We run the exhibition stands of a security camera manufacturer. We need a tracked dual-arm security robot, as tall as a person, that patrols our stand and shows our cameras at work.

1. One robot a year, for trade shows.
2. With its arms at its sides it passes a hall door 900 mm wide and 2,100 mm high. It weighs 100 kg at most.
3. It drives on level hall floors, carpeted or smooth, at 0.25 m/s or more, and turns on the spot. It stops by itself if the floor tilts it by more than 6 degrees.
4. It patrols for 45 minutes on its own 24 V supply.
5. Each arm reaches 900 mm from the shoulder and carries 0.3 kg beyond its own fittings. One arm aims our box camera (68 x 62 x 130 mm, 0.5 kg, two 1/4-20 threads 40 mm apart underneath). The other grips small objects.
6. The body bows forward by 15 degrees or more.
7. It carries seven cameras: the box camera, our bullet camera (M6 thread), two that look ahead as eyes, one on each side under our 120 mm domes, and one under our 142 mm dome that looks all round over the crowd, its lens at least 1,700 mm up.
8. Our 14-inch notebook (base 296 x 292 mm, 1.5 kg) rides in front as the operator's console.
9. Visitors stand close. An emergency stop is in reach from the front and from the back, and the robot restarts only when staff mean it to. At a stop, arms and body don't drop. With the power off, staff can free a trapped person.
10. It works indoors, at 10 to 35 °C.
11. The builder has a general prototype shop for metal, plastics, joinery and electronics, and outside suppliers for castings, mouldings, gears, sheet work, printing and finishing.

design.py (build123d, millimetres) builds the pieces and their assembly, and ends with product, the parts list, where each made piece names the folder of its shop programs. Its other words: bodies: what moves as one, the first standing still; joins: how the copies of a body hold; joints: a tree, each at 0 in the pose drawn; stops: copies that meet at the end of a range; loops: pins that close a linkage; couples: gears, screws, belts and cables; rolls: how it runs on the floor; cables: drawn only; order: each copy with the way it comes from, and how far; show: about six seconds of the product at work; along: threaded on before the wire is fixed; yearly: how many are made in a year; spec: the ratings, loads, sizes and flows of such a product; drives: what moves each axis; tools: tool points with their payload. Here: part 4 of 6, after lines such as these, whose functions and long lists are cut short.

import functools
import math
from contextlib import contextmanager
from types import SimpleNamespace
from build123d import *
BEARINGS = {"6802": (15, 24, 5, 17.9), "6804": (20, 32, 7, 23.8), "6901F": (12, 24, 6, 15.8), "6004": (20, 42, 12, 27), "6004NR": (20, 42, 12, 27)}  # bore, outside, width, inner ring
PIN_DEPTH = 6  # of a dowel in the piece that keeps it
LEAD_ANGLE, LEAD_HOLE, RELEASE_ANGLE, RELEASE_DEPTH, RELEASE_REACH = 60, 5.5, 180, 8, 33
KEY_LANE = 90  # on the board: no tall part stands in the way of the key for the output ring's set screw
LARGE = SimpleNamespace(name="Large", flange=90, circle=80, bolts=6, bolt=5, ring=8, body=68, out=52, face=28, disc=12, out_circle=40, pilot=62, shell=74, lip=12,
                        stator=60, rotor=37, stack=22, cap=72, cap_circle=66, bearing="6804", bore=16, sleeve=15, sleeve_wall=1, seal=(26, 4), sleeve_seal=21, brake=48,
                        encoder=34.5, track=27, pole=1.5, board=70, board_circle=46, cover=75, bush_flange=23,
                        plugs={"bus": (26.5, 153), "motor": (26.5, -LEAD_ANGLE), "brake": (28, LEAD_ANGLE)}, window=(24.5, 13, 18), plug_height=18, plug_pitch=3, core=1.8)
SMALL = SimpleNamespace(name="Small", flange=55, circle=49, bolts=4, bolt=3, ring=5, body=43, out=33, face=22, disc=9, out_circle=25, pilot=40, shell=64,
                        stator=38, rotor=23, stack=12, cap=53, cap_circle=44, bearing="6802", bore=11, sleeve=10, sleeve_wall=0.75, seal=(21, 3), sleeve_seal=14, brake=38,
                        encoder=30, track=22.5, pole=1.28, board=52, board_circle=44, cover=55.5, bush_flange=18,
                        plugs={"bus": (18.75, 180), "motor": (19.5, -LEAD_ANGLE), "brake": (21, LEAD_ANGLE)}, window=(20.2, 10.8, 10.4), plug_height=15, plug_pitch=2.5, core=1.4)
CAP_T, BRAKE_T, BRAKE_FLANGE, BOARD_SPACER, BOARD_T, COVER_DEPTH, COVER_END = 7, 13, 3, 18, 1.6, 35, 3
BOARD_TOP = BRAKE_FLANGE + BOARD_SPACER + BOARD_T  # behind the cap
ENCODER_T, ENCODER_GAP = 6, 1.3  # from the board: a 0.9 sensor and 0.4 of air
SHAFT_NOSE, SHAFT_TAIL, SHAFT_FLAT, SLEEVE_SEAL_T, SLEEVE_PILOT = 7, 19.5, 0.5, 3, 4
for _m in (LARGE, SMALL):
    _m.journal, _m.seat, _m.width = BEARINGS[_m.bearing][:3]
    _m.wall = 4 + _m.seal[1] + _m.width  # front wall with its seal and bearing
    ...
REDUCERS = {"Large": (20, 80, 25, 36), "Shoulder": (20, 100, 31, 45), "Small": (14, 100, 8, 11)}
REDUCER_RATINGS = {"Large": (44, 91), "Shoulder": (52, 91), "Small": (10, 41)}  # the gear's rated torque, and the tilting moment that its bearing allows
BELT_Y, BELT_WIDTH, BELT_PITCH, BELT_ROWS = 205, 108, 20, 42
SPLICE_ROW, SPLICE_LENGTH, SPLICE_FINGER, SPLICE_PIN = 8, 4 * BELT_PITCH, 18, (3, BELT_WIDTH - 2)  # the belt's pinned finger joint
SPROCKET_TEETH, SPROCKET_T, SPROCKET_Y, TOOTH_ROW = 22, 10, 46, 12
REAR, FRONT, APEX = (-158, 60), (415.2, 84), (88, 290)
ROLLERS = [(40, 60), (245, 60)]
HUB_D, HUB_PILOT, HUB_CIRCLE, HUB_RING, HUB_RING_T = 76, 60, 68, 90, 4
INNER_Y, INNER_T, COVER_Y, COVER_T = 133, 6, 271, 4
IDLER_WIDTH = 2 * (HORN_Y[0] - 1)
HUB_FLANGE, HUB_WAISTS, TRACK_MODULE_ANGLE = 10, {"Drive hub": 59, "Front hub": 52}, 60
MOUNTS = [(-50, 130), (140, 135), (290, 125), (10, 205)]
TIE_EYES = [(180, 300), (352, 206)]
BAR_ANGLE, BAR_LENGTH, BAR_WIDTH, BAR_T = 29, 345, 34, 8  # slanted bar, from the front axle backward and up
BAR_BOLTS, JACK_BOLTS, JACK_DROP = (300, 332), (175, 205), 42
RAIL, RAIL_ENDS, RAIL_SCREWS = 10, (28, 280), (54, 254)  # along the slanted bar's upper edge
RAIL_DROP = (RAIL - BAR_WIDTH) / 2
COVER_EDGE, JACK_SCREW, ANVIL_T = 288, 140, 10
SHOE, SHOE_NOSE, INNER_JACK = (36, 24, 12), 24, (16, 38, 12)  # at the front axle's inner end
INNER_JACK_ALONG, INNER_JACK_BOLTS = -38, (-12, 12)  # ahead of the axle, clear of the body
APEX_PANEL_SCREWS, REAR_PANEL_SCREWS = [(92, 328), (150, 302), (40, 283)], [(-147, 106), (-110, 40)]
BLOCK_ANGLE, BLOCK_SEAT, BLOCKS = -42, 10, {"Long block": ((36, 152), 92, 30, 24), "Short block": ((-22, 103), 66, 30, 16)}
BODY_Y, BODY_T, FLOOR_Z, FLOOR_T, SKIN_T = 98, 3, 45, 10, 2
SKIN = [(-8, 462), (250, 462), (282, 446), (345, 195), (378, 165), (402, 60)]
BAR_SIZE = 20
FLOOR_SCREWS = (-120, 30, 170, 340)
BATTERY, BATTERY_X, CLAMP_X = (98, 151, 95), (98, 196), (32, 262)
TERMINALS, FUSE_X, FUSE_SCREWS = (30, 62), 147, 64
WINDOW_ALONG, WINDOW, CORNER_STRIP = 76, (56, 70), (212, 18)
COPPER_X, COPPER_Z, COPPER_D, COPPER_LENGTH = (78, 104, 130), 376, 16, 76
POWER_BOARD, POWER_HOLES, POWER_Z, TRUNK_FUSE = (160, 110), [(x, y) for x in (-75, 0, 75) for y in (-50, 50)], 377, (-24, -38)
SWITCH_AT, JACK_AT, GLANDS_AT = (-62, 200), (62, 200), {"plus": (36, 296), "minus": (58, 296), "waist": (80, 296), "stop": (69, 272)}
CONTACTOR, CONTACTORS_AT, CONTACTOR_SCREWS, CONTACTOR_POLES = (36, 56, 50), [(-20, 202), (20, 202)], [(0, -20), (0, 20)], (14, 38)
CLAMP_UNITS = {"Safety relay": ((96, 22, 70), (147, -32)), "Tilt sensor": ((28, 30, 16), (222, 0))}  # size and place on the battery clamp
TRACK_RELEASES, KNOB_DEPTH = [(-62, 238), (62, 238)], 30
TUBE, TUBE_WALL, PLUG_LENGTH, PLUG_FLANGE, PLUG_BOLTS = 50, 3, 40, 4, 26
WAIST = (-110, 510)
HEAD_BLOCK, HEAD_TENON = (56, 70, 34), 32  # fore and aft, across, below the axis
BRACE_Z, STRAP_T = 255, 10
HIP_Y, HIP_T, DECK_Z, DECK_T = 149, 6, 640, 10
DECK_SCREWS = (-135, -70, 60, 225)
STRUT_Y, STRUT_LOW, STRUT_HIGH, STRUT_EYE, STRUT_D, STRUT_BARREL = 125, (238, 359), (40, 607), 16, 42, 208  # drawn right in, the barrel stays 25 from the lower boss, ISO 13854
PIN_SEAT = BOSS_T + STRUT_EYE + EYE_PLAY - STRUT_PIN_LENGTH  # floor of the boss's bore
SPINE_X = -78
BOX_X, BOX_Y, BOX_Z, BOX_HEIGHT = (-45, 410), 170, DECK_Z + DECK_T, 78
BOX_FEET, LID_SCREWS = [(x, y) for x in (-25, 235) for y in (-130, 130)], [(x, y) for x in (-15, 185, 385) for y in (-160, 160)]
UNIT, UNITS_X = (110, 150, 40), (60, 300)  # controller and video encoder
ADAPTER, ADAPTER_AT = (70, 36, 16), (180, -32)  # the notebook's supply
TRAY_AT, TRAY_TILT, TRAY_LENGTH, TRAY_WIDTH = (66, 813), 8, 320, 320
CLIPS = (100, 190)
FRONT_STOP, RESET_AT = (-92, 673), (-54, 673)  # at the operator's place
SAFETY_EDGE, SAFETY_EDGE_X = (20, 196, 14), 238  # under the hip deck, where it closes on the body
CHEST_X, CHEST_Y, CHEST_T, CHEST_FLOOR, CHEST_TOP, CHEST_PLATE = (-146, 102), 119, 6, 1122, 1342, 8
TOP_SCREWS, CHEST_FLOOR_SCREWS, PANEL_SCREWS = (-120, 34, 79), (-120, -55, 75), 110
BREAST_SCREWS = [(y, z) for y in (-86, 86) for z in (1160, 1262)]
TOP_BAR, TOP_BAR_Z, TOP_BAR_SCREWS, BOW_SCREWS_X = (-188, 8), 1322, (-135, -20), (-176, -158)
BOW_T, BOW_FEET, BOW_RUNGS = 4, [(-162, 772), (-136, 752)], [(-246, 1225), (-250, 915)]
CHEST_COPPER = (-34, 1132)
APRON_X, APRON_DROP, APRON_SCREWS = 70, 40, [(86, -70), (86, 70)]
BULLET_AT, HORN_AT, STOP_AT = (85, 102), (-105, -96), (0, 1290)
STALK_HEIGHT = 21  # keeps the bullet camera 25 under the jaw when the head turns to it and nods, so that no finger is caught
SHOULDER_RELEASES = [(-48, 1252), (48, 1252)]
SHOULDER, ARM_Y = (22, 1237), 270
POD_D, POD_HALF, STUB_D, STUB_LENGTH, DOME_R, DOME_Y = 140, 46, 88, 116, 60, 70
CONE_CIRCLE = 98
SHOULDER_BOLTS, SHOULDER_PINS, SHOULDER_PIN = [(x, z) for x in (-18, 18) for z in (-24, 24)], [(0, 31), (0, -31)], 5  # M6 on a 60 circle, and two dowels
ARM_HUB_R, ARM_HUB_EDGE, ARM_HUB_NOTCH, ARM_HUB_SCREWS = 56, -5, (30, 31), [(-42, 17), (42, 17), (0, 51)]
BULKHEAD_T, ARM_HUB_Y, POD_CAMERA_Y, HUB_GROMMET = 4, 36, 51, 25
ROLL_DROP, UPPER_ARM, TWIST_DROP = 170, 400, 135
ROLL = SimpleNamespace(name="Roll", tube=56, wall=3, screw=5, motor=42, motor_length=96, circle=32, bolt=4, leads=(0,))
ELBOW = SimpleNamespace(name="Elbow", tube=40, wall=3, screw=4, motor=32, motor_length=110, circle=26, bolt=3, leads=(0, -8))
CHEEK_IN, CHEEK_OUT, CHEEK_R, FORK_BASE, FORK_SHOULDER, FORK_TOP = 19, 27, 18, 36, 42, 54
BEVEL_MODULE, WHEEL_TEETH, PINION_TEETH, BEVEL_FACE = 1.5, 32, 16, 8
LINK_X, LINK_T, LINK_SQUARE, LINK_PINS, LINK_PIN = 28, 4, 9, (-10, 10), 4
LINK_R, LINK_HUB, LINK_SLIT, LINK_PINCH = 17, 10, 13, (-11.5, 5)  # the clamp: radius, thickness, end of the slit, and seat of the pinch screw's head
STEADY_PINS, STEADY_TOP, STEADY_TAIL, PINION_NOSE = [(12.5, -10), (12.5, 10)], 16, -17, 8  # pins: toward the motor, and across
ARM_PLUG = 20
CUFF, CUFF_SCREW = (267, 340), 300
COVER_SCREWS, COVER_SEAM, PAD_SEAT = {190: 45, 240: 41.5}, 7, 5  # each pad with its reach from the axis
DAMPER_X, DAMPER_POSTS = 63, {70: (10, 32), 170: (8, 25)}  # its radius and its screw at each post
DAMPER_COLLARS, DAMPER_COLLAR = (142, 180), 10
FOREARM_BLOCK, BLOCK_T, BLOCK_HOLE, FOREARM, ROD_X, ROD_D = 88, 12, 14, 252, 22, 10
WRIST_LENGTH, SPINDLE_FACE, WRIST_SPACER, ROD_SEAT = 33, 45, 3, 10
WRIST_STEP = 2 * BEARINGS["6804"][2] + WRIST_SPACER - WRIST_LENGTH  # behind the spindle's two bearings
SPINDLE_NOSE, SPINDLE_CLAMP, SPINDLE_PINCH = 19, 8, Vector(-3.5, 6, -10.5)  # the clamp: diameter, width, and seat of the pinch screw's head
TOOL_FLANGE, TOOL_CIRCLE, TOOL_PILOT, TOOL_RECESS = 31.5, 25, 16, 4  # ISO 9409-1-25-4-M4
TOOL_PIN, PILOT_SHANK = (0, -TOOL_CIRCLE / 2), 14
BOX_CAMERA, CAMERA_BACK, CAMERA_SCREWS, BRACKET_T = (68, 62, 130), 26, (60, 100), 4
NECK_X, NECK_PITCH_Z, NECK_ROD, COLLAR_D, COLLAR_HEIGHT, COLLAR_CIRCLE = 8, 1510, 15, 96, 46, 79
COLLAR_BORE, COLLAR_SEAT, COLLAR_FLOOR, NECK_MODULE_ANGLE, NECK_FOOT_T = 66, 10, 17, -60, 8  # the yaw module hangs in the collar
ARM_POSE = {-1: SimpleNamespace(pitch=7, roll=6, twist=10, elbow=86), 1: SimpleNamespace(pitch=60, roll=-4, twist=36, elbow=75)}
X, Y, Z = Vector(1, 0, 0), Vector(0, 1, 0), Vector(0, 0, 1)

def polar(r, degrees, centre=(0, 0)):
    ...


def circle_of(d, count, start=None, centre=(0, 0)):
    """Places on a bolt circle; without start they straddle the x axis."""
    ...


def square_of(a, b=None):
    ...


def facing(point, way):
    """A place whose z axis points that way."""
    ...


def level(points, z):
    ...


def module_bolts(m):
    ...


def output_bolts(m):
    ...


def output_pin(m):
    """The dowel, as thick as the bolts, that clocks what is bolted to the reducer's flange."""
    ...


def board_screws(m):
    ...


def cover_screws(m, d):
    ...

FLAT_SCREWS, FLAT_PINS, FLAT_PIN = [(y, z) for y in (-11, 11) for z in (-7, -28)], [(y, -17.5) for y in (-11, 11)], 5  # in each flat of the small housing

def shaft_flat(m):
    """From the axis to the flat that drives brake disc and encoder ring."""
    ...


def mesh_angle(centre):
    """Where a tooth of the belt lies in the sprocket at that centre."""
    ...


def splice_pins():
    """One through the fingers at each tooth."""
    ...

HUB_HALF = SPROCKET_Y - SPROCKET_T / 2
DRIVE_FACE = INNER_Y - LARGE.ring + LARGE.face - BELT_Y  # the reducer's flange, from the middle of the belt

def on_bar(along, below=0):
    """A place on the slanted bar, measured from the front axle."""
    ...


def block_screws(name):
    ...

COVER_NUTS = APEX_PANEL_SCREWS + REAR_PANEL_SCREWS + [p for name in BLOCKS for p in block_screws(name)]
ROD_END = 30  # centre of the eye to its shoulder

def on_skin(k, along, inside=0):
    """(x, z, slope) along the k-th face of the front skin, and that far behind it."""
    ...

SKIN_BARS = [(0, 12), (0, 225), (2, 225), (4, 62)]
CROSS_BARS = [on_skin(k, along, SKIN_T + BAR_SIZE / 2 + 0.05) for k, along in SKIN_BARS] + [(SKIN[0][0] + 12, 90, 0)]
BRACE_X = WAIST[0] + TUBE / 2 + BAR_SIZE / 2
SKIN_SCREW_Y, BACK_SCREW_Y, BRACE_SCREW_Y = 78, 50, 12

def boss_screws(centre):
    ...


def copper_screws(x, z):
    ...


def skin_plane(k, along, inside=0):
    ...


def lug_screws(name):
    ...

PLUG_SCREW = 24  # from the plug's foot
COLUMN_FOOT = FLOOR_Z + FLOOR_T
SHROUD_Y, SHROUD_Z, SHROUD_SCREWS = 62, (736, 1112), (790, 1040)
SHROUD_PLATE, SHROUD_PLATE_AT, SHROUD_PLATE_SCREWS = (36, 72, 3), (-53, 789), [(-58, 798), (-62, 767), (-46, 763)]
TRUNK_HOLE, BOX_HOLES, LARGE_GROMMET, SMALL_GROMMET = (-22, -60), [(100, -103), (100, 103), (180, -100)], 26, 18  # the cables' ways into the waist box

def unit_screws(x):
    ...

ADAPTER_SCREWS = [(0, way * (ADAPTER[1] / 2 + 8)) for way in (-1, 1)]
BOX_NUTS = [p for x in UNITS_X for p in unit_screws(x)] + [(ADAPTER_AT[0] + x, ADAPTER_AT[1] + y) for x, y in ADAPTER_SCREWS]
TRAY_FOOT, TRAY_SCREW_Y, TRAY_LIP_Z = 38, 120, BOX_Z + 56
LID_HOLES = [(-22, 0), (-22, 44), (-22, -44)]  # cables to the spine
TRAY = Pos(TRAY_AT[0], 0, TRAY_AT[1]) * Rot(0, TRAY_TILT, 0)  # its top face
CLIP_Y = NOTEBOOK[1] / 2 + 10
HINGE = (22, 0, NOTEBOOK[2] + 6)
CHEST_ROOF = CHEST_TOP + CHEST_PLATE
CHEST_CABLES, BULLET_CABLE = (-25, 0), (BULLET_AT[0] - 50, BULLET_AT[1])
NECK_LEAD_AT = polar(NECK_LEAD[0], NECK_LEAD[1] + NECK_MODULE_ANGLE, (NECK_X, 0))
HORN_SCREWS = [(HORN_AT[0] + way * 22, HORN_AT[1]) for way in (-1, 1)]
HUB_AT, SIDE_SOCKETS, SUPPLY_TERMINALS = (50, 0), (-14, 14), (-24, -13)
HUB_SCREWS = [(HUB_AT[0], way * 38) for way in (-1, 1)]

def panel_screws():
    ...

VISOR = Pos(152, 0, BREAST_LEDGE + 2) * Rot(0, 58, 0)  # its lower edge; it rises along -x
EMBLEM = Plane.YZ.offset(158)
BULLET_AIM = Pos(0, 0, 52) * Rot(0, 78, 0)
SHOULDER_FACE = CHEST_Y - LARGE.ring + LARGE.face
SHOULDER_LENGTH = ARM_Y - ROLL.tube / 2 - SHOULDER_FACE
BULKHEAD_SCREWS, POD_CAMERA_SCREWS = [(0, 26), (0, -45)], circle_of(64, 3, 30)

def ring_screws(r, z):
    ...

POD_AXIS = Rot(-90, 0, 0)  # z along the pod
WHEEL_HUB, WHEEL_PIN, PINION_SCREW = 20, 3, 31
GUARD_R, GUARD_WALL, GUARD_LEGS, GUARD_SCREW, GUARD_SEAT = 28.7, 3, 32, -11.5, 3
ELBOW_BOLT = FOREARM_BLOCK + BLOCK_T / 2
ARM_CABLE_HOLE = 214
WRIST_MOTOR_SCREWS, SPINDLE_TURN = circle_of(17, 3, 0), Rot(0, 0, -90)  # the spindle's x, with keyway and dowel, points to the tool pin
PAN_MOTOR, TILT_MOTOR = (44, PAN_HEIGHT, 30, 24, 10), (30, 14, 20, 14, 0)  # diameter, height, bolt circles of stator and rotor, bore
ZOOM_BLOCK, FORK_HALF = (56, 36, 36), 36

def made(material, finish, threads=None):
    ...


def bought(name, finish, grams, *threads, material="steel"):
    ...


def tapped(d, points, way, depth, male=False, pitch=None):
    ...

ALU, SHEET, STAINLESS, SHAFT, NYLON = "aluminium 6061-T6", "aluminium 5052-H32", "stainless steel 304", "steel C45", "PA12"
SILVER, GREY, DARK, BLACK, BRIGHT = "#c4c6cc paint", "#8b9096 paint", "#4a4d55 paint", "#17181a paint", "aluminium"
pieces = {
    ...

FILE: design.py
    "Left brow": made(NYLON, "#dcdce2 paint"),
    "Right brow": made(NYLON, "#dcdce2 paint"),
    "Camera stem": made(ALU, BLACK),
    "Stem liner": bought("silicone sleeve 12 x 10.5", "black rubber", 4, material="silicone"),
    "Crown": made(ALU, BLACK),
    "Crown post": made(ALU, BRIGHT),
    "Camera plate": made(ALU, "#b4b7b6 paint"),
    "Camera bell": made(NYLON, "#b4b7b6 paint"),
    "Bell ring": made(NYLON, "#b4b7b6 paint"),
    "Top dome": bought("smoked camera dome 142 mm", "#2c2740 plastic", 80, material="acrylic"),
    "Pan deck": made(SHEET, BRIGHT),
    "Pan stator": bought("hollow gimbal motor 44 mm 24 V with encoder, driver and slip ring", "black plastic", 75, tapped(2.5, circle_of(PAN_MOTOR[2], 4), Z, 5.5)),
    "Pan rotor": bought("hollow gimbal motor 44 mm 24 V with encoder, driver and slip ring", "black plastic", 45, tapped(2.5, level(circle_of(PAN_MOTOR[3], 4), PAN_MOTOR[1]), -Z, 5)),
    "Tilt stator": bought("gimbal motor 30 mm 24 V with encoder and driver", "black plastic", 24, tapped(2.5, circle_of(TILT_MOTOR[2], 4), Z, 5.5)),
    "Tilt rotor": bought("gimbal motor 30 mm 24 V with encoder and driver", "black plastic", 14, tapped(2.5, level(circle_of(TILT_MOTOR[3], 4), TILT_MOTOR[1]), -Z, 5)),
    "Pan fork": made(SHEET, BRIGHT),
    "Fork liner": bought("silicone sleeve 10 x 8", "black rubber", 0.1, material="silicone"),
    "Tilt cradle": made(SHEET, BRIGHT),
    "Zoom block": bought("zoom camera block 12 V 3 W", "black plastic", 110, tapped(2.5, [(way * 7, -2, ZOOM_BLOCK[2] / 2) for way in (-1, 1)], -Z, 6), material="ABS"),
    "Lead bush": bought("silicone sleeve 5.5 x 4.3 x 8", "black rubber", 0.1, material="silicone"),
    "Board spacer": bought(f"spacer 3.2 x 6 x {BOARD_SPACER}", BRIGHT, 1, material="aluminium"),
}
for _m, _motor, _brake, _grams in ((LARGE, "60 mm 24 V 100 W, 5.5 A, 8 A peak", "48 mm 24 V 5 W 0.6 N m with hand release", (260, 90, 130, 14)),
                                   (SMALL, "38 mm 24 V 40 W, 2.3 A, 3.2 A peak", "38 mm 24 V 4 W 0.08 N m", (55, 18, 85, 11))):
    pieces |= {
        f"{_m.name} housing": made(ALU, BRIGHT),
        f"{_m.name} cap": made(ALU, BRIGHT),
        f"{_m.name} cover": made(ALU, BRIGHT),
        f"{_m.name} rotor shaft": made(SHAFT, "steel"),
        f"{_m.name} cable sleeve": made("stainless steel 420", "stainless steel"),
        f"{_m.name} sleeve bush": made("acetal (POM)", "#3a3a3c plastic"),
        f"{_m.name} driver board": made("FR4", "green plastic"),
        f"{_m.name} stator": bought(f"frameless motor {_motor}", "copper", _grams[0]),
        f"{_m.name} rotor": bought(f"frameless motor {_motor}", "steel", _grams[1]),
        f"{_m.name} brake body": bought(f"spring-applied brake {_brake}", "blackened steel", _grams[2]),
        f"{_m.name} brake disc": bought(f"spring-applied brake {_brake}", "steel", 12),
        f"{_m.name} shaft seal": bought("shaft seal {} x {} x {}".format(_m.journal, *_m.seal), "black rubber", 1.5, material="rubber FKM"),
        f"{_m.name} sleeve seal": bought(f"shaft seal {_m.sleeve} x {_m.sleeve_seal} x {SLEEVE_SEAL_T}", "black rubber", 0.6, material="rubber FKM"),
    }
    for _name, _bore in (("rotor", _m.journal - 1), ("output", _m.sleeve)):
        pieces[f"{_m.name} {_name} ring"] = bought(f"absolute magnetic encoder ring {_m.encoder} x {_bore} x {ENCODER_T}, 32 and 31 pole pairs, poles {_m.pole} wide", BRIGHT, _grams[3],
                                                   tapped(3, [(_bore / 2, 0, ENCODER_T / 2)], X, (_m.encoder - _bore) / 2), material="aluminium")
for _name, _m, _grams in (("Large", LARGE, (480, 220, 70)), ("Shoulder", LARGE, (480, 220, 70)), ("Small", SMALL, (170, 85, 35))):
    _unit = "strain wave reducer size {}, {}:1, {} N m, with sealed crossed-roller bearing for {} N m of tilt".format(*REDUCERS[_name][:2], *REDUCER_RATINGS[_name])
    pieces |= {
        f"{_name} circular spline": bought(_unit, "steel", _grams[0]),
        f"{_name} flexspline": bought(_unit, "steel", _grams[1], tapped(_m.bolt, level(output_bolts(_m), _m.face), -Z, _m.disc - 1)),
        f"{_name} wave generator": bought(_unit, "steel", _grams[2]),
    }
for _code in BEARINGS:
    pieces |= {f"Bearing {_code} {ring}": {"bought": f"BEARING {_code[:4]} {_code[4:]}".strip()} for ring in ("inner", "outer")}
for _name, _piece in pieces.items():
    if "bought" not in _piece:
        _piece["folder"] = _name.lower().replace(" ", "_")


# ---------------------------------------------------------------- putting it together: places, bodies and order
# Every screw and stud in metal is set with medium threadlocker. "glue" on round metal seats is retaining compound, which heat lets go; on tenons and flat faces it is epoxy.

places, bodies, joins, joints, couples, drives, loops, order, wheels = {}, {"base": []}, [], [], [], [], [], [], []
modules = {}  # joint: its size, place and body
benches = [order]
WORLD = Location()
STANDARDS = {"Cap": "ISO4762 M", "Button": "ISO7380 M", "Flat": "ISO10642 M", "Tapping": "TAPPING "}
SIDES = {-1: "right", 1: "left"}


def at(frame, *point):
    return [round(v, 3) for v in (frame * Pos(*point)).position]


def toward(frame, way=Z):
    return [round(v, 6) for v in (frame * Pos(way)).position - frame.position]


def copy(piece, place, body, **held):
    """One more copy of a piece; held names its joins, such as press="Housing-1"."""
    places.setdefault(piece, []).append(place)
    name = f"{piece}-{len(places[piece])}"
    bodies.setdefault(body, []).append(name)
    joins.extend([name, other, kind] for kind, other in held.items())
    return name


def fit(names, way, frame=WORLD, travel=150):
    benches[-1].append({"put": list(names), "from": toward(frame, way), "travel": travel})
    return names


def put(piece, place, body, way=Z, frame=None, travel=150, **held):
    """A copy that comes from that way, in its own frame unless another is given."""
    return fit([copy(piece, place, body, **held)], way, frame or place, travel)[0]


@contextmanager
def aside(name, way, frame=WORLD, travel=300):
    """What is put inside this block is built on a bench, and then brought in as one."""
    benches.append([])
    yield
    order.append({"group": name, "steps": benches.pop()})
    fit(["@" + name], way, frame, travel)


def screws(kind, d, length, body, points, way, frame=WORLD, travel=None):
    """Screws whose heads bear at points and face that way."""
    name = f"{kind} screw {STANDARDS[kind].split(' ')[1]}{d}x{length}"
    pieces[name] = {"bought": f"{STANDARDS[kind]}{d}x{length}"}
    return fit([copy(name, frame * facing(p, way), body) for p in points], way, frame, travel or length + 2)


def dowels(d, length, part, body, points, way, frame=WORLD, sunk=PIN_DEPTH):
    """Dowels that are pressed that deep into part, at points of a face that looks that way."""
    name = f"Dowel {d}x{length}"
    pieces[name] = {"bought": f"ISO2338 {d}x{length}"}
    fit([copy(name, frame * facing(Vector(p) - way * sunk, way), body, press=part) for p in points], way, frame, length + 2)


def bearing(code, place, outer, inner, way, housing, shaft=None):
    """Both rings, on the bodies outer and inner; housing and shaft name each ring's join. An inner ring without one is clamped between spacers."""
    return fit([copy(f"Bearing {code} outer", place, outer, **housing), copy(f"Bearing {code} inner", place, inner, **(shaft or {}))], way, place)


def clinch_nuts(d, sheet, body, points, way, frame=WORLD):
    """Pressed into the face of the sheet that looks that way."""
    fit([copy(f"Clinch nut M{d}", frame * facing(p, way), body, press=sheet) for p in points], way, frame, 10)


def hinge(name, on, frame, way=Z, span=None, now=0, **more):
    joints.append({"name": name, "type": "hinge", "on": on, "moves": name, "at": at(frame, 0, 0, 0), "axis": toward(frame, way), **({"range": [v - now for v in span]} if span else {}), **more})


def drive(joint, by, rated, peak, speed, brake=True):
    drives.append({"joint": joint, "by": list(by), "rated": rated, "peak": peak, "speed": speed, "brake": brake})


def upright(side, y, thickness):
    """For a plate drawn in (x, height) that lies from y outward."""
    return Pos(0, max(side * y, side * (y + thickness)), 0) * Rot(90, 0, 0)


def lateral(side, centre, y, angle=0):
    """z points outward from (x, height) at y."""
    return Plane((centre[0], side * y, centre[1]), x_dir=Vector(polar(1, angle)).rotate(Axis.X, 90), z_dir=Y * side).location


def flank(side, points, y):
    return [(p[0], side * y, p[1]) for p in points]


def joint_module(m, frame, turn, on, joint, sense, speed, mount, reducer=None):
    """Builds one module behind a wall as thick as mount, and gives its housing. That is on the body on; the flange is turned by turn, and sense is the joint's axis along z."""
    size, reducer, spin, modules[joint] = m.name, reducer or m.name, joint + " rotor", (m, frame, on)
    _, ratio, rated, peak = REDUCERS[reducer]
    flange, back = frame * Rot(0, 0, turn), frame * Pos(0, 0, -m.back)
    with aside(joint + " module", -Z, frame):
        housing = put(f"{size} housing", frame, on)
        put("Lead bush", frame * Rot(0, 0, LEAD_ANGLE) * facing((m.shell / 2 - 7.5, 0, 5 - m.length), X), on, travel=20, glue=housing)
        coil = put(f"{size} stator", frame * Pos(0, 0, -m.wall - 3 - m.stack), on, -Z, glue=housing)
        front = bearing(m.bearing, frame * Pos(0, 0, -m.wall), on, spin, -Z, {"glue": housing})
        with aside(joint + " rotor", -Z, frame):
            shaft = put(f"{size} rotor shaft", frame, spin, press=front[1])
            magnets = put(f"{size} rotor", frame * Pos(0, 0, -m.wall - 3 - m.stack), spin, -Z, glue=shaft)
        with aside(joint + " cap", -Z, frame):
            cap = put(f"{size} cap", frame, on)
            bearing(m.bearing, back * Pos(0, 0, 2), on, spin, Z, {"glue": cap}, {"press": shaft})
        if m is LARGE:
            screws("Cap", 3, 12, on, circle_of(m.cap_circle, 3, 0), -Z, back)
        put(f"{size} shaft seal", frame * Pos(0, 0, -3 - m.seal[1]), on, press=housing)
        wave = put(f"{reducer} wave generator", frame, spin, press=shaft)  # in the open, the shaft's bare tail on an anvil: no ball takes the force
        put(f"{size} sleeve seal", frame * Pos(0, 0, SHAFT_NOSE), spin, press=wave)
        with aside(joint + " reducer", Z, frame, 150):  # the dowel goes in while an anvil still reaches the flange's back through the open cup
            _, output = fit([copy(f"{reducer} circular spline", frame, on), copy(f"{reducer} flexspline", flange, joint)], Z, frame)
            dowels(m.bolt, 12 if m is LARGE else 10, output, joint, level(output_pin(m), m.face), Z, flange)
        put(f"{size} cable sleeve", frame * Pos(0, 0, -m.end), joint, -Z, glue=output)  # from behind, the way that the seal's lip points; it cures with its tail in the cover's bush
        fit([copy(f"{size} brake body", back, on), copy(f"{size} brake disc", back * Pos(0, 0, -5), spin)], -Z, frame)  # the disc slides on the shaft's flat
        board = back * Pos(0, 0, BOARD_T - BOARD_TOP)
        set_ring(f"{size} rotor ring", board * Pos(0, 0, ENCODER_GAP), shaft_flat(m), spin)
        fit([copy("Board spacer", board * Pos(p), on) for p in board_screws(m)], -Z, frame)
        put(f"{size} driver board", board * Rot(180, 0, 0), on)
        screws("Cap", 3, 30 if m is LARGE else 35, on, level(board_screws(m), -BOARD_T), -Z, board)
        set_ring(f"{size} output ring", back * Pos(0, 0, -BOARD_TOP - ENCODER_GAP - ENCODER_T) * Rot(0, 0, -KEY_LANE), m.sleeve / 2, joint)
        with aside(joint + " cover", -Z, frame):
            put(f"{size} sleeve bush", frame * Pos(0, 0, -m.end), on, press=put(f"{size} cover", frame, on))
        for point, way in cover_screws(m, m.cover):
            screws("Button", 3, 6, on, [point], way, frame)
    hinge(spin, on, frame, Z * sense)
    couples.append({"follows": spin, "drive": joint, "ratio": -ratio, "between": [wave, output], "unit": True})
    drive(joint, (coil, magnets), rated, peak, speed)
    screws("Cap", m.bolt, 25 if m is LARGE else 20 if mount else 12, on, level(module_bolts(m), m.ring + mount), Z, frame)
    return housing


def set_ring(piece, place, seat, body):
    """An encoder ring, and its set screw on a seat that far from the axis."""
    put(piece, place, body, -Z)
    put("Set screw", place * facing((seat + 5, 0, ENCODER_T / 2), X), body, travel=20)


def copper_pipe(side, x, y, z, wall, body):
    put("Copper pipe", Pos(x, side * (y + wall + COPPER_D / 2), z) * Rot(0, 0, 90 - 90 * side), body, Y)
    screws("Button", 3, 6 if wall < 5 else 10, body, flank(side, copper_screws(x, z), y), -Y * side)


def panel_fitting(piece, size, place, body):
    put(piece, place, body)
    put(f"Ring nut {size}", place * Pos(0, 0, -SKIN_T) * Rot(180, 0, 0), body, travel=45)


BACK_PANEL = Plane((SKIN[0][0] + SKIN_T, 0, 0), x_dir=-Y, z_dir=-X).location
POWER_BOARD_AT = BACK_PANEL * Pos(0, POWER_Z, SKIN_T - 8) * Rot(0, 180, 0)
CLAMP_TOP = COLUMN_FOOT + BATTERY[2] + 6


def build_back_panel():
    on, panel = "base", BACK_PANEL
    with aside("back panel", Y):
        sheet = put("Back panel", panel, on)
        corners = [(y, POWER_Z + z) for y, z in POWER_HOLES]
        fit([copy("Board standoff", panel * Pos(*p, SKIN_T) * Rot(180, 0, 0), on, press=sheet) for p in corners], Z, panel)
        put("Power board", POWER_BOARD_AT, on)
        screws("Cap", 3, 8, on, level(corners, SKIN_T - 8 - BOARD_T), -Z, panel)
        for piece, size, place in (("Main switch", 22, SWITCH_AT), ("Charging socket", 12, JACK_AT), *[("Cable gland", 12, p) for p in GLANDS_AT.values()], *[("Release knob", 12, p) for p in TRACK_RELEASES]):
            panel_fitting(piece, size, panel * Pos(*place, SKIN_T), on)
        for place in CONTACTORS_AT:
            put("Contactor", panel * Pos(place) * Rot(0, 180, 0), on)
            screws("Button", 4, 10, on, level(CONTACTOR_SCREWS, SKIN_T), Z, panel * Pos(place))
    screws("Button", 4, 10, on, [(way * BACK_SCREW_Y, bar[1], SKIN_T) for way in SIDES for bar in (CROSS_BARS[0], CROSS_BARS[-1])], Z, panel)


def build_centre_body():
    on, foot = "base", Pos(WAIST[0], 0, COLUMN_FOOT)
    with aside("floor", Z):
        put("Floor plate", Pos(0, 0, FLOOR_Z), on)
        plug = put("Tube plug", foot, on)
        screws("Cap", 6, 25, on, level(square_of(PLUG_BOLTS), -FLOOR_T), -Z, foot)
        column = put("Column", foot * Pos(0, 0, PLUG_FLANGE), on, glue=plug)  # epoxy fills the play of all four tenons, so that column and spine cannot rock
    axis = upright(1, 0, 0) * Pos(WAIST)
    with aside("column head", Z):
        head = put("Column head", axis, on, glue=column)
        for side in SIDES:
            seat = lateral(side, WAIST, HEAD_BLOCK[1] / 2 - BEARINGS["6004NR"][2])
            if side > 0:
                put("Middle spacer", seat * Rot(180, 0, 0), "waist", -Z)
            bearing("6004NR", seat, on, "waist", Z, {"press": head})
        put("Waist shaft", axis, "waist", travel=330)
    for side in SIDES:
        screws("Button", 6, 12, on, flank(side, [(WAIST[0], COLUMN_FOOT + PLUG_SCREW), (WAIST[0], WAIST[1] - HEAD_BLOCK[2] + PLUG_FLANGE - PLUG_SCREW)], TUBE / 2), Y * side)
    brace = upright(1, 0, 0) * Pos(BRACE_X, BRACE_Z)
    put("Column brace", brace, on, X)
    put("Column strap", Plane((WAIST[0] - TUBE / 2, 0, BRACE_Z), x_dir=Y, z_dir=-X).location, on)
    screws("Cap", 6, BAR_SIZE + TUBE + STRAP_T, on, [(BAR_SIZE / 2, 0, way * BRACE_SCREW_Y) for way in SIDES], X, brace)
    put("Battery frame", Pos(0, 0, COLUMN_FOOT), on)
    fit([copy("Battery stud", Pos(x, 0, FLOOR_Z + 120), on) for x in CLAMP_X], Z)
    fit([copy("Battery nut", Pos(x, 0, COLUMN_FOOT + 4), on) for x in CLAMP_X], Z)
    for x in BATTERY_X:
        put("Battery", Pos(x, 0, COLUMN_FOOT), on, travel=200)
    put("Battery clamp", Pos(0, 0, COLUMN_FOOT + BATTERY[2]), on)
    fit([copy("Lock nut", Pos(x, 0, CLAMP_TOP), on) for x in CLAMP_X], Z)
    put("Battery fuse", Pos(FUSE_X, 0, CLAMP_TOP), on)
    screws("Button", 4, 6, on, level(circle_of(FUSE_SCREWS, 2, 0), 2), Z, Pos(FUSE_X, 0, CLAMP_TOP))
    for piece, (_, place) in CLAMP_UNITS.items():
        put(piece, Pos(*place, CLAMP_TOP), on)
        screws("Button", 4, 6, on, level(lug_screws(piece), 2), Z, Pos(*place, CLAMP_TOP))
    for side in SIDES:
        with aside(SIDES[side] + " body side", Y * side):
            wall = put("Body side", upright(side, BODY_Y, BODY_T), on)
            fit([copy("Tie stud", lateral(side, p, BODY_Y), on, press=wall) for p in TIE_EYES], -Y * side)
            fit([copy("Crawler spacer", lateral(side, p, BODY_Y + BODY_T), on) for p in MOUNTS], Y * side)
            screws("Button", 8, 16, on, flank(side, MOUNTS, BODY_Y), -Y * side)
            put("Strut boss", lateral(side, STRUT_LOW, BODY_Y + BODY_T), on)
            screws("Button", 4, 12, on, flank(side, boss_screws(STRUT_LOW), BODY_Y), -Y * side)
            *middle, slope = on_skin(2, CORNER_STRIP[0] / 2 + 2, CORNER_STRIP[1] / 2)
            put("Corner strip", lateral(side, middle, BODY_Y + BODY_T, slope), on, glue=wall)
            for x in COPPER_X:
                copper_pipe(side, x, BODY_Y, COPPER_Z, BODY_T, on)
        if side < 0:
            fit([copy("Cross bar", upright(1, 0, 0) * Pos(x, z) * Rot(0, 0, slope), on) for x, z, slope in CROSS_BARS], Y)
            build_back_panel()
        screws("Button", 6, 16, on, flank(side, [(x, FLOOR_Z + FLOOR_T / 2) for x in FLOOR_SCREWS] + CROSS_BARS + [(BRACE_X, BRACE_Z)], BODY_Y + BODY_T), Y * side)
    with aside("body skin", Vector(1, 0, 0.8).normalized()):
        skin = put("Body skin", WORLD, on)
        put("Body window", skin_plane(2, WINDOW_ALONG, SKIN_T + 3), on, -Z, glue=skin)
    for k, along in SKIN_BARS:
        screws("Button", 4, 10, on, [(0, way * SKIN_SCREW_Y, 0) for way in SIDES], Z, skin_plane(k, along))


def sprockets(frame, body, ring=False):
    """A hub's two sprockets; the outer one may have a ring under its screws."""
    for way in (Z, -Z):
        face, seat, length = frame * (WORLD if way == Z else Rot(180, 0, 0)), HUB_HALF + SPROCKET_T, 20
        disc = put("Sprocket", face * Pos(0, 0, HUB_HALF), body)
        if ring and way == Z:
            put("Hub ring", face * Pos(0, 0, seat), body)
            seat, length = seat + HUB_RING_T, 25
        screws("Button", 4, length, body, level(circle_of(HUB_CIRCLE, 4), seat), Z, face)
    return disc


def build_crawler(side):
    name, on, out = SIDES[side], "base", Y * side
    track, width = f"{name} track", BEARINGS["6004"][2]
    slope = math.degrees(math.atan2(TIE_EYES[1][1] - TIE_EYES[0][1], TIE_EYES[1][0] - TIE_EYES[0][0]))
    eyes = [lateral(side, p, (INNER_Y + BODY_Y + BODY_T) / 2, slope + turn) for p, turn in zip(TIE_EYES, (0, 180))]
    bar = lambda y, thickness: upright(side, y, thickness) * Pos(FRONT) * Rot(0, 0, 180 - BAR_ANGLE)
    with aside(name + " tie rod", out):
        put("Tie rod", eyes[0] * Pos(ROD_END, 0, 0) * Rot(0, 90, 0), on)
        for eye in eyes:
            put("Rod end", eye, on, -X)
    with aside(name + " crawler", out):
        put("Inner plate", upright(side, INNER_Y, INNER_T), on)
        module = lateral(side, APEX, INNER_Y - LARGE.ring, TRACK_MODULE_ANGLE)
        joint_module(LARGE, module, side * (TRACK_MODULE_ANGLE - mesh_angle(APEX)), on, track, side, 225, INNER_T)  # 0.27 m/s on the level; 190 deg/s at rated torque
        hub = lateral(side, APEX, BELT_Y, mesh_angle(APEX))
        hinge(track, on, hub, Z * side)
        with aside(track + " sprocket", out):
            put("Drive hub", hub, track)
            driver = sprockets(hub, track)
        screws("Cap", 5, 16, track, level(output_bolts(LARGE), DRIVE_FACE + 8), Z, hub)
        rims = {}
        for wheel, centre in zip(("front wheel", "rear idler", "rear roller", "front roller"), (FRONT, REAR, *ROLLERS)):
            body, frame = f"{name} {wheel}", lateral(side, centre, BELT_Y, mesh_angle(FRONT) if centre is FRONT else 0)
            with aside(body, out):
                shell = rims[body] = put("Front hub" if centre is FRONT else "Idler", frame, body)
                if centre is FRONT:
                    rims[body] = sprockets(frame, body, ring=True)
                bearing("6004", frame * Pos(0, 0, -IDLER_WIDTH / 2), body, on, -Z, {"press": shell})
                put("Axle", frame, on)
                bearing("6004", frame * Pos(0, 0, IDLER_WIDTH / 2 - width), body, on, Z, {"press": shell})
                for turn in (0, 180):
                    put("Axle spacer", frame * Rot(turn, 0, 0) * Pos(0, 0, IDLER_WIDTH / 2), on)
            if centre is FRONT:
                put("Axle shoe", bar(INNER_Y - SHOE[2], SHOE[2]), on, -out, WORLD)
            shoe, length = (SHOE[2], 35) if centre is FRONT else (0, 20)
            screws("Button", 8, length, on, flank(side, [centre], INNER_Y - shoe), -out)
            hinge(body, on, frame, Z * side)
        long, _, thick = INNER_JACK
        jack = bar(INNER_Y - thick, thick) * Pos(INNER_JACK_ALONG, 0)
        put("Inner jack", jack, on, -out, WORLD, 40)
        screws("Button", 5, 20, on, flank(side, [on_bar(INNER_JACK_ALONG, across) for across in INNER_JACK_BOLTS], INNER_Y - thick), -out)
        screws("Cap", 6, 35, on, [(-long / 2, 0, thick / 2)], -X, jack)
        belt = copy("Belt", upright(side, BELT_Y, 0), on)
        benches[-1].append({"put": [belt], "in_place": "wound"})  # open, it is led round the wheels with the front axle slid back, and pinned; it comes off the same way
        fit([copy("Belt pin", lateral(side, tuple(p), BELT_Y - SPLICE_PIN[1] / 2), on, press=belt) for p in splice_pins()], out)
    couples.extend({"follows": body, "drive": track, "between": [rim, driver], "belt": belt} for body, rim in rims.items())
    wheels.append([f"{name} front wheel", rims[f"{name} front wheel"]])
    screws("Button", 8, 20, on, flank(side, MOUNTS, INNER_Y + INNER_T), out)
    fit([copy("Lock nut", lateral(side, p, INNER_Y + INNER_T), on) for p in TIE_EYES], out)
    face = COVER_Y + COVER_T
    with aside(name + " crawler cover", out):
        cover = put("Crawler cover", upright(side, COVER_Y, COVER_T), on)
        clinch_nuts(5, cover, on, flank(side, COVER_NUTS, COVER_Y), -out)
        put("Middle panel", upright(side, face, 2), on, out, WORLD, glue=cover)
        put("Jack anvil", bar(COVER_Y - ANVIL_T, ANVIL_T), on, -out, WORLD)
        for panel, points in (("Apex panel", APEX_PANEL_SCREWS), ("Rear panel", REAR_PANEL_SCREWS)):
            put(panel, upright(side, face, 2), on, out, WORLD)
            screws("Cap", 5, 8, on, flank(side, points, face + 2), out)
        for block, (centre, *_) in BLOCKS.items():
            put(block, lateral(side, centre, face, BLOCK_ANGLE), on)
            screws("Cap", 5, 16, on, flank(side, block_screws(block), face + BLOCK_SEAT), out)
    screws("Button", 8, 20, on, flank(side, [REAR, *ROLLERS], face), out)
    put("Hub cap", lateral(side, FRONT, COVER_Y), on)
    with aside(name + " slanted bar", out):
        put("Slanted bar", bar(face, BAR_T), on)
        put("Bar rail", lateral(side, on_bar(RAIL_ENDS[0], RAIL_DROP), face + BAR_T + RAIL / 2, 180 - BAR_ANGLE) * Rot(0, 90, 0), on, -X)
        screws("Cap", 3, 14, on, flank(side, [on_bar(along, RAIL_DROP) for along in RAIL_SCREWS], face), -out)
        put("Jack block", bar(face - 12, 12), on, -out, WORLD)
        screws("Button", 5, 16, on, flank(side, [on_bar(along) for along in JACK_BOLTS], face + BAR_T), out)
        jack = bar(face - 6, 0) * Pos(COVER_EDGE - JACK_SCREW, JACK_DROP) * Rot(0, -90, 0)
        with aside(name + " jack screw", Z, jack, JACK_SCREW):
            put("Jack screw", jack, on)
            put("Jack nut", bar(face - 6, 0) * Pos(JACK_BOLTS[0] - 9, JACK_DROP) * Rot(0, -90, 0), on, -Z)
    screws("Button", 8, 30, on, flank(side, [FRONT], face + BAR_T), out)
    put("Lap panel", bar(face + BAR_T, 3), on, out, WORLD)
    screws("Button", 6, 25, on, flank(side, [on_bar(along) for along in BAR_BOLTS], face + BAR_T + 3), out)


def build_waist():
    on = "waist"
    hinge(on, "base", upright(1, 0, 0) * Pos(WAIST), -Z, (-5, 20))  # all that the struts' stroke gives
    line = Vector(STRUT_LOW[0] - STRUT_HIGH[0], 0, STRUT_LOW[1] - STRUT_HIGH[1]).normalized()
    spine = Pos(SPINE_X, 0, BOX_Z)
    for side, name in SIDES.items():
        out, barrel, rod = Y * side, f"{name} strut", f"{name} strut rod"
        high, low = [Plane((x, side * STRUT_Y, z), x_dir=Y.cross(way), z_dir=way).location for (x, z), way in ((STRUT_HIGH, line), (STRUT_LOW, -line))]
        put("Waist spacer", lateral(side, WAIST, HEAD_BLOCK[1] / 2), on)
        with aside(name + " hip", out):
            put("Hip plate", upright(side, HIP_Y, HIP_T), on)
            put("Strut boss", lateral(-side, STRUT_HIGH, -HIP_Y), on)
            screws("Button", 4, 14, on, flank(side, boss_screws(STRUT_HIGH), HIP_Y + HIP_T), out)
            strut = fit([copy("Strut barrel", high * Rot(0, 0, 90 - 90 * side), barrel), copy("Strut rod", low, rod)], -out)
            put("Shoulder screw", lateral(-side, STRUT_HIGH, PIN_SEAT - HIP_Y), on, travel=40)
        put("Shoulder screw", lateral(side, STRUT_LOW, BODY_Y + BODY_T + PIN_SEAT), "base", travel=40)
        put("Peg stud", lateral(side, WAIST, HIP_Y + HIP_T + 19), on)
        put("Peg", lateral(side, WAIST, HIP_Y + HIP_T), on)
        hinge(barrel, on, high, Y, (-25, 25))  # a free pin, which the waist's loop swings
        joints.append({"name": rod, "type": "slide", "on": barrel, "moves": rod, "at": at(high, 0, 0, STRUT_BARREL), "axis": toward(high), "range": [-62, 18]})
        loops.append({"between": [rod, "base"], "at": at(low, 0, 0, 0), "axis": [0, 1, 0]})
        if side < 0:
            drive(on, strut, 245, 310, 5)  # both struts drive it in step, on an arm of 155 mm at the least; one is named
            with aside("hip deck", Z):
                put("Safety edge", Pos(SAFETY_EDGE_X, 0, DECK_Z), on, -Z, glue=put("Hip deck", Pos(0, 0, DECK_Z), on))
                plug = put("Tube plug", spine, on)
                screws("Cap", 6, 25, on, level(square_of(PLUG_BOLTS), -DECK_T), -Z, spine)
        screws("Button", 5, 16, on, flank(side, [(x, DECK_Z + DECK_T / 2) for x in DECK_SCREWS], HIP_Y + HIP_T), out)
    tube = put("Spine", spine * Pos(0, 0, PLUG_FLANGE), on, glue=plug)
    put("Tube plug", Pos(SPINE_X, 0, CHEST_FLOOR) * Rot(180, 0, 0), on, -Z, glue=tube)
    for side in SIDES:
        screws("Button", 6, 12, on, flank(side, [(SPINE_X, CHEST_FLOOR - PLUG_SCREW)], TUBE / 2), Y * side)
        screws("Button", 6, 12, on, flank(side, [(SPINE_X, BOX_Z + PLUG_SCREW)], TUBE / 2), Y * side)
    box, top = Pos(0, 0, BOX_Z), BOX_HEIGHT + SKIN_T
    with aside("waist box", Z):
        sheet = put("Waist box", box, on)
        clinch_nuts(4, sheet, on, BOX_NUTS, -Z, box)
        clinch_nuts(3, sheet, on, level(LID_SCREWS, BOX_HEIGHT - SKIN_T), -Z, box)
    put("Large grommet", box * Pos(TRUNK_HOLE), on, travel=20)
    fit([copy("Small grommet", box * Pos(p), on) for p in BOX_HOLES], Z, travel=20)
    screws("Button", 5, 10, on, level(BOX_FEET, SKIN_T), Z, box)
    for piece, x in zip(("Controller", "Video encoder"), UNITS_X):
        put(piece, box * Pos(x, 0, SKIN_T), on)
        screws("Button", 4, 6, on, level(unit_screws(x), SKIN_T + 2), Z, box)
    put("Notebook adapter", box * Pos(*ADAPTER_AT, SKIN_T), on)
    screws("Button", 4, 6, on, level(ADAPTER_SCREWS, SKIN_T + 2), Z, box * Pos(ADAPTER_AT))
    with aside("box lid", Z):
        sheet = put("Box lid", box, on)
        clinch_nuts(4, sheet, on, [(TRAY_FOOT, way * TRAY_SCREW_Y, BOX_HEIGHT) for way in SIDES], -Z, box)
        clinch_nuts(4, sheet, on, [(BOX_X[1] - SKIN_T, way * TRAY_SCREW_Y, TRAY_LIP_Z) for way in SIDES], -X)
        for piece, size, place in (("Stop button", 22, FRONT_STOP), ("Reset switch", 12, RESET_AT)):
            panel_fitting(piece, size, Plane.YZ.offset(BOX_X[1]).location * Pos(place), on)
    fit([copy("Small grommet", box * Pos(*p, BOX_HEIGHT), on) for p in LID_HOLES], Z, travel=20)
    screws("Button", 3, 6, on, level(LID_SCREWS, top), Z, box)
    clips = [(x, way * CLIP_Y) for x in CLIPS for way in SIDES]
    with aside("tray", Z):
        clinch_nuts(4, put("Tray", WORLD, on), on, level(clips, -SKIN_T), -Z, TRAY)
    screws("Button", 4, 6, on, [(TRAY_FOOT, way * TRAY_SCREW_Y, top + SKIN_T) for way in SIDES], Z, box)
    screws("Button", 4, 6, on, [(BOX_X[1] + SKIN_T, way * TRAY_SCREW_Y, TRAY_LIP_Z) for way in SIDES], X)
    lid = TRAY * Pos(HINGE) * Rot(0, -TRAY_TILT, 0)
    notebook = fit([copy("Notebook base", TRAY, on), copy("Notebook lid", lid, "notebook lid"), copy("Notebook screen", lid, "notebook lid")], Z)
    hinge("notebook lid", on, lid, Y, (0, 90 + TRAY_TILT), holds_by=notebook[:2])
    fit([copy("Notebook clip", TRAY * Pos(x, y) * Rot(0, 0, 0 if y > 0 else 180), on) for x, y in clips], Z, TRAY)
    screws("Cap", 4, 14, on, level(clips, 10), Z, TRAY)
    with aside("spine shroud", -X, travel=150):
        clinch_nuts(3, put("Spine shroud", WORLD, on), on, flank(-1, SHROUD_PLATE_SCREWS, SHROUD_Y - 1.5), Y)
        put("Shroud plate", upright(-1, SHROUD_Y, SHROUD_PLATE[2]), on, -Y, WORLD)
        screws("Cap", 3, 8, on, flank(-1, SHROUD_PLATE_SCREWS, SHROUD_Y + SHROUD_PLATE[2]), -Y)
    screws("Button", 3, 6, on, [(SPINE_X - TUBE / 2 - 1.5, 0, z) for z in SHROUD_SCREWS], -X)


def shoulder_frame(side):
    return Pos(SHOULDER[0], side * ARM_Y, SHOULDER[1]) * Rot(0, -ARM_POSE[side].pitch, 0)

def build_chest():
    on, face, bars = "waist", CHEST_Y + CHEST_T, {}
    with aside("chest floor", Z):
        put("Chest floor", Pos(0, 0, CHEST_FLOOR), on)
        put("Chest apron", Pos(0, 0, CHEST_FLOOR), on, -Z)
        screws("Button", 3, 8, on, level(APRON_SCREWS, CHEST_FLOOR - 1.5), -Z)
    put("Floor grommet", Pos(*CHEST_CABLES, CHEST_FLOOR), on, travel=20)
    screws("Cap", 6, 20, on, [(SPINE_X + x, y, CHEST_FLOOR + CHEST_PLATE) for x, y in square_of(PLUG_BOLTS)], Z)
    put("Junction box", Pos(*HUB_AT, CHEST_FLOOR + CHEST_PLATE), on)
    screws("Button", 4, 10, on, level(HUB_SCREWS, CHEST_FLOOR + CHEST_PLATE + 2), Z)
    for side, name in SIDES.items():
        out, joint, pitch = Y * side, f"{name} shoulder pitch", ARM_POSE[side].pitch
        with aside(name + " chest side", out):
            put("Chest side", upright(side, CHEST_Y, CHEST_T), on)
            joint_module(LARGE, lateral(side, SHOULDER, CHEST_Y - LARGE.ring), -side * pitch, on, joint, -side, 60, CHEST_T, "Shoulder")
            shaft = lateral(side, SHOULDER, SHOULDER_FACE, pitch)
            dowels(SHOULDER_PIN, 10, put("Shoulder shaft", shaft, joint), joint, level(SHOULDER_PINS, SHOULDER_LENGTH), Z, shaft)
            screws("Cap", 5, 16, joint, level(output_bolts(LARGE), 8), Z, shaft)
            copper_pipe(side, CHEST_COPPER[0], CHEST_Y, CHEST_COPPER[1], CHEST_T, on)
            bar = Plane((TOP_BAR[0], side * (face + HIP_Y + HIP_T) / 2, TOP_BAR_Z), x_dir=-Z * side, z_dir=X).location
            bars[side] = put("Top bar", bar, on, Y)
            screws("Cap", 6, 10, on, flank(side, [(x, TOP_BAR_Z) for x in TOP_BAR_SCREWS], face + 3), out)
            cone = lateral(side, SHOULDER, face, 90 + 90 * side)
            put("Shoulder cone", cone, on)
            screws("Cap", 3, 8, on, level(circle_of(CONE_CIRCLE, 4), 3), Z, cone)
        hinge(joint, on, shaft, -Z * side, (-20, 120), pitch)
        screws("Button", 4, 16, on, flank(side, [(x, CHEST_FLOOR + CHEST_PLATE / 2) for x in CHEST_FLOOR_SCREWS], face), out)
    collar = Pos(NECK_X, 0, CHEST_ROOF) * Rot(0, 0, NECK_MODULE_ANGLE)
    neck = collar * Pos(0, 0, COLLAR_SEAT - SMALL.ring)
    with aside("chest top", Z):
        put("Chest top", Pos(0, 0, CHEST_TOP), on)
        put("Top grommet", Pos(*BULLET_CABLE, CHEST_TOP), on, travel=20)
        with aside("neck collar", Z):
            cup = put("Neck collar", collar, on)
            joint_module(SMALL, neck, 45 - NECK_MODULE_ANGLE, on, "neck yaw", 1, 30, COLLAR_FLOOR - COLLAR_SEAT)
        screws("Cap", 4, 25, on, level(circle_of(COLLAR_CIRCLE, 4, 0), COLLAR_FLOOR), Z, collar)
        put("Collar liner", Pos(*NECK_LEAD_AT, CHEST_TOP - 1), on, -Z, travel=40, glue=cup)
        put("Horn", Pos(*HORN_AT, CHEST_ROOF), on)
        screws("Tapping", 2.9, 16, on, level(HORN_SCREWS, CHEST_TOP), -Z)
        put("Camera stalk", Pos(*BULLET_AT, CHEST_ROOF), on)
        screws("Button", 6, 16, on, level([BULLET_AT], CHEST_TOP), -Z)
    hinge("neck yaw", on, neck, Z, (-45, 45))
    for side in SIDES:
        screws("Cap", 4, 16, on, flank(side, [(x, CHEST_TOP + CHEST_PLATE / 2) for x in TOP_SCREWS], face), Y * side)
    swivel = Pos(*BULLET_AT, CHEST_ROOF + STALK_HEIGHT)
    put("Bullet lens", swivel * BULLET_AIM * Pos(0, 0, 56), on, glue=put("Bullet camera", swivel, on))
    front, back = Plane.YZ.offset(CHEST_X[1]).location, Plane((CHEST_X[0], 0, 0), x_dir=-Y, z_dir=-X).location
    with aside("breast", X, travel=100):
        breast = put("Breast", WORLD, on)
        put("Visor", VISOR, on, glue=breast)
        put("Breast inlay", EMBLEM.location, on, glue=breast)
        put("Chest front panel", front, on, -Z)
        screws("Tapping", 2.9, 9.5, on, BREAST_SCREWS, -Z, front)
    with aside("chest back", -X):
        put("Chest back panel", back, on)
        panel_fitting("Stop button", 22, back * Pos(*STOP_AT, SKIN_T), on)
        for place in SHOULDER_RELEASES:
            panel_fitting("Release knob", 12, back * Pos(*place, SKIN_T), on)
    for panel in (front, back):
        screws("Button", 3, 10, on, level(panel_screws(), SKIN_T), Z, panel)
    for side in SIDES:
        y = HIP_Y + HIP_T
        put("Back bow", upright(side, y, BOW_T), on, Y * side, WORLD)
        put("Nut plate", upright(side, y - 9, 6) * Pos(0, TOP_BAR_Z), on, -X, WORLD, 45, glue=bars[side])
        screws("Button", 5, 16, on, flank(side, [(x, TOP_BAR_Z) for x in BOW_SCREWS_X], y + BOW_T), Y * side)
        screws("Button", 6, 10, on, flank(side, BOW_FEET, y + BOW_T), Y * side)
        if side < 0:
            fit([copy("Bow rung", lateral(1, p, 0), on) for p in BOW_RUNGS], Y)
        screws("Button", 6, 16, on, flank(side, BOW_RUNGS, y + BOW_T), Y * side)


def cross_screws(d, length, body, frame, z, half):
    for way in (X, -X, Y, -Y):
        screws("Button", d, length, body, [way * half + Z * z], way, frame)


def knuckle(k, frame, angle, on, joint, rating):
    """Fork, gearmotor, bevel pair, shaft and links, brought into the tube above; gives the frame of the links."""
    moved, spin = frame * Rot(angle, 0, 0), joint + " pinion"
    ratio = WHEEL_TEETH / PINION_TEETH
    shaft_at, steady_at, pinion_at = moved * Rot(0, -90, 0), frame * Rot(0, -90, 0), frame * Rot(0, 0, ratio * angle % (360 / PINION_TEETH))
    with aside(joint + " knuckle", -Z, frame, 200):
        body = put(f"{k.name} fork", frame, on)
        motor = fit([copy(f"{k.name} gearmotor", frame * Pos(0, 0, FORK_TOP), on), copy(f"{k.name} gearmotor shaft", pinion_at * Pos(0, 0, FORK_TOP), spin)], Z, frame)
        screws("Cap", k.bolt, 25, on, level(circle_of(k.circle, 4), FORK_BASE), -Z, frame)
        pinion = put("Bevel pinion", pinion_at, spin, -Z)
        put("Pinion set screw", pinion_at * facing((0, 9, PINION_SCREW), Y), spin, travel=30)
        put("Pinion steady", steady_at, on, -Z, frame)
        fit([copy("Steady pin", frame * facing((CHEEK_OUT - 0.5, y, z), -X), on, press=body) for z, y in STEADY_PINS], X, frame, 20)
        wheel = put("Bevel wheel", shaft_at, joint, -Z, frame)
        shaft = put("Knuckle shaft", shaft_at, joint)
        put("Wheel pin", shaft_at * facing((0, WHEEL_HUB / 2, WHEEL_PIN), -Y), joint, -Z if toward(frame.inverse() * shaft_at, Y)[2] < 0 else Z, travel=40, press=shaft)
        put("Gear guard", steady_at, on, -X, travel=70)
        screws("Button", 4, 8, on, [(STEADY_TAIL - GUARD_SEAT, 0, GUARD_SCREW)], -X, steady_at, 20)
        for way in (1, -1):
            end = moved * Rot(0, 0, 90 - 90 * way) * Rot(0, 90, 0)
            bearing("6901F", end * Pos(0, 0, CHEEK_OUT - BEARINGS["6901F"][2]), on, joint, Z, {"press": body})
            put("Link shim", end * Pos(0, 0, CHEEK_OUT), joint)
            put(f"{k.name} link", end * Pos(0, 0, LINK_X), joint, clamp=shaft)
            put("Link washer", end * Pos(0, 0, LINK_X + LINK_HUB), joint)
            screws("Button", 4, 10, joint, [(0, 0, LINK_X + LINK_HUB + 1)], Z, end)
            screws("Cap", 4, 16, joint, [(*LINK_PINCH, LINK_X + LINK_HUB / 2)], Y, end)
    cross_screws(k.screw, 12 if k is ROLL else 8, on, frame, FORK_SHOULDER + 6, k.tube / 2)
    hinge(spin, on, frame)
    drive(joint, motor, *rating)
    return moved, {"follows": spin, "drive": joint, "between": [pinion, wheel]}


def link_fixings(frame, part, body, bolt, bolts, pin, pins):
    """Dowels and screws at (y, z), through both links into the part between them. bolt is a diameter and a length."""
    for way in (X, -X):
        dowels(pin, LINK_T + PIN_DEPTH, part, body, [way * LINK_X + Vector(0, y, z) for y, z in pins], way, frame)
        screws("Button", *bolt, body, [way * (LINK_X + LINK_T) + Vector(0, y, z) for y, z in bolts], way, frame)


def dome_cover(name, ring, glass, frame, r, rise, body):
    with aside(name, Z, frame):
        put(glass, frame * Pos(0, 0, rise), body, glue=put(ring, frame, body))
    for point, way in ring_screws(r, -4.5):
        screws("Tapping", 2.2, 9.5, body, [point], way, frame)


frames = {}


def build_arm(side):
    name, pose = SIDES[side], ARM_POSE[side]
    pitch, roll, twist, elbow, wrist = [f"{name} {joint}" for joint in ("shoulder pitch", "shoulder roll", "arm twist", "elbow", "wrist roll")]
    pod, face = shoulder_frame(side) * Rot(0, 0, 90 - 90 * side), ROLL.tube / 2
    with aside(name + " pod", Y, pod):
        put("Pod", pod, pitch)
        with aside(name + " pod core", -Z, pod, 200):
            put("Pod core", pod, pitch)
            put("Core grommet", pod * facing(Y * (ROLL.wall - face), -Y), pitch, travel=20)
        put("Hub grommet", pod * facing(Y * (face - ROLL.wall), Y), pitch, travel=30)
        screws("Button", 3, 8, pitch, [(x, face + BULKHEAD_T, z) for x, z in BULKHEAD_SCREWS], Y, pod)
    screws("Button", 6, 12, pitch, [(x, ROLL.wall - face, z) for x, z in SHOULDER_BOLTS], Y, pod)

    # The roll motor's lead is long enough to be drawn out through the hub grommet before the motor enters the core
    axis = shoulder_frame(side) * Pos(0, 0, -ROLL_DROP)
    links, mesh = knuckle(ROLL, axis, side * pose.roll, pitch, roll, (27, 32, 45))  # 15 N m x 2 at 90%; the driver holds the peak to what the teeth bear, and under a push the brake slips at about 27
    hinge(roll, pitch, axis, X * side, (-5, 85), pose.roll)
    couples.append({**mesh, "ratio": side * WHEEL_TEETH / PINION_TEETH})
    module, arm = links * Pos(0, 0, -TWIST_DROP) * Rot(180, 0, 0), links * Rot(0, 0, -side * pose.twist)
    with aside(name + " twist drive", Z, module):
        housing = joint_module(SMALL, module, side * pose.twist, roll, twist, side, 90, 0)
    link_fixings(module, housing, roll, (4, 10), FLAT_SCREWS, FLAT_PIN, FLAT_PINS)
    hinge(twist, roll, module, Z * side, (-45, 90), pose.twist)
    plug = arm * Pos(0, 0, -TWIST_DROP - SMALL.face) * Rot(180, 0, 0)
    put("Plug liner", plug * Pos(0, 0, SLEEVE_PILOT), twist, glue=put("Arm plug", plug, twist))
    screws("Cap", 3, 25, twist, level(output_bolts(SMALL), ARM_PLUG), Z, plug)
    put("Arm core", arm, twist, -Z)
    cross_screws(4, 8, twist, plug, 12, ELBOW.tube / 2)
    put("Core grommet", arm * facing((ELBOW.wall - ELBOW.tube / 2, 0, -ARM_CABLE_HOLE), -X), twist, travel=20)
    put("Arm cuff", arm, twist, -Z)
    for piece, way in (("Arm cover", -Y), ("Arm lid", Y)):
        put(piece, arm, twist, way, travel=60)
        screws("Cap", 3, 8, twist, [way * (ELBOW.tube / 2 + PAD_SEAT) - Z * drop for drop in (*COVER_SCREWS, CUFF_SCREW)], way, arm, 45)
    with aside(name + " damper", X, arm):
        rod = put("Damper", arm * Pos(DAMPER_X, 0, 0), twist)
        for drop in DAMPER_COLLARS:
            put("Damper collar", arm * Pos(DAMPER_X, 0, -drop - DAMPER_COLLAR), twist, -Z, glue=rod)
    for z, (r, length) in DAMPER_POSTS.items():
        screws("Tapping", 2.9, length, twist, [(DAMPER_X + r, 0, -z)], X, arm)

    axis = arm * Pos(0, 0, -UPPER_ARM) * Rot(0, 0, -90)
    links, mesh = knuckle(ELBOW, axis, pose.elbow, twist, elbow, (11, 16, 60))  # 6 N m x 2 at 90%; under a push the brake slips at about 10
    hinge(elbow, twist, axis, X, (-15, 135), pose.elbow)
    couples.append({**mesh, "ratio": WHEEL_TEETH / PINION_TEETH})
    fore = links * Rot(0, 0, 90)
    ring, start = fore * Pos(0, 0, -FOREARM), -FOREARM_BLOCK - BLOCK_T
    with aside(name + " forearm", -Z, fore):
        housing = put("Wrist housing", ring, elbow)
        motor = fit([copy("Wrist gearmotor", ring, elbow), copy("Wrist gearmotor shaft", ring * SPINDLE_TURN, wrist)], Z, ring)
        screws("Cap", 2, 8, elbow, level(WRIST_MOTOR_SCREWS, -4), -Z, ring)
        with aside(name + " spindle", -Z, ring):
            spindle = put("Wrist spindle", ring * SPINDLE_TURN, wrist, clamp=motor[1])
            dowels(4, 10, spindle, wrist, level([TOOL_PIN], -SPINDLE_FACE), -Z, ring)
            width, seats = BEARINGS["6804"][2], ({"glue": housing}, {"glue": spindle})
            bearing("6804", ring * Pos(0, 0, -WRIST_LENGTH), elbow, wrist, Z, *seats)
            put("Wrist spacer", ring * Pos(0, 0, width - WRIST_LENGTH), wrist)
            bearing("6804", ring * Pos(0, 0, WRIST_STEP - width), elbow, wrist, Z, *seats)
        screws("Cap", 3, 10, wrist, [SPINDLE_PINCH], -X, ring * SPINDLE_TURN, 40)  # tightened before the bearings' compound cures, so that they set in line with the shaft
        for way, piece in ((1, "Long sleeve"), (-1, "Short sleeve")):
            rod = put("Forearm rod", ring * Pos(way * ROD_X, 0, 0), elbow)
            screws("Cap", 5, 20, elbow, [(way * ROD_X, 0, -ROD_SEAT)], -Z, ring)
            put("Brass sleeve", ring * Pos(way * ROD_X, 0, 0), elbow, travel=170, glue=rod)
            put(piece, fore * Pos(way * ROD_X, 0, start) * Rot(180, 0, 0), elbow, -Z, glue=rod)
        block = put("Forearm block", links * Pos(0, 0, start), elbow)
        put("Block liner", links * Pos(0, 0, start), elbow, travel=20, glue=block)
        screws("Cap", 5, 20, elbow, [(way * ROD_X, 0, -FOREARM_BLOCK) for way in SIDES], Z, fore)
    link_fixings(links, block, elbow, (5, 12), [(0, -ELBOW_BOLT)], LINK_PIN, [(y, -ELBOW_BOLT) for y in LINK_PINS])
    hinge(wrist, elbow, ring, -Z, (-105, 105))
    drive(wrist, motor, 2, 3, 120, False)
    flange = ring * Pos(0, 0, -SPINDLE_FACE)
    with aside(name + " tool bracket", -Z, flange):
        put("Flange pilot", flange, wrist, press=put("Camera bracket" if side < 0 else "Wrist bracket", flange, wrist))
    screws("Button", 4, 10, wrist, level(circle_of(TOOL_CIRCLE, 4), -BRACKET_T), -Z, flange)

    # Every lead is plugged from the dome's side, with the arm whole
    outward = lambda y: pod * Plane((0, y, 0), x_dir=-X, z_dir=Y).location
    for piece, y, thick, points in (("Arm hub", ARM_HUB_Y, BOARD_T, ARM_HUB_SCREWS), ("Pod camera", POD_CAMERA_Y, 3, POD_CAMERA_SCREWS)):
        put(piece, outward(y), pitch)
        screws("Tapping", 2.9, 9.5, pitch, level(points, thick), Z, outward(y), 90)
    dome_cover(name + " dome", "Pod ring", "Pod dome", pod * POD_AXIS * Pos(0, 0, POD_HALF), POD_D / 2, DOME_Y - POD_HALF, pitch)
    frames[side] = SimpleNamespace(pod=pod, root=shoulder_frame(side), module=module, arm=arm, fore=fore, flange=flange, pitch=pitch, roll=roll, twist=twist, elbow=elbow, wrist=wrist)


def build_camera_hand():
    flange, on = frames[-1].flange, frames[-1].wrist
    camera = put("Box camera", flange, on, -Z)
    seats = [flange * facing((-BOX_CAMERA[0] / 2 - BRACKET_T, 0, -z), -X) for z in CAMERA_SCREWS]
    for piece, rise in (("Camera washer", 0), ("Camera screw", 1.6)):
        fit([copy(piece, seat * Pos(0, 0, rise), on) for seat in seats], -X, flange, 20)
    put("Lens", flange * Pos(0, 0, -CAMERA_BACK - BOX_CAMERA[2] - 72) * Rot(180, 0, 0), on, glue=camera)
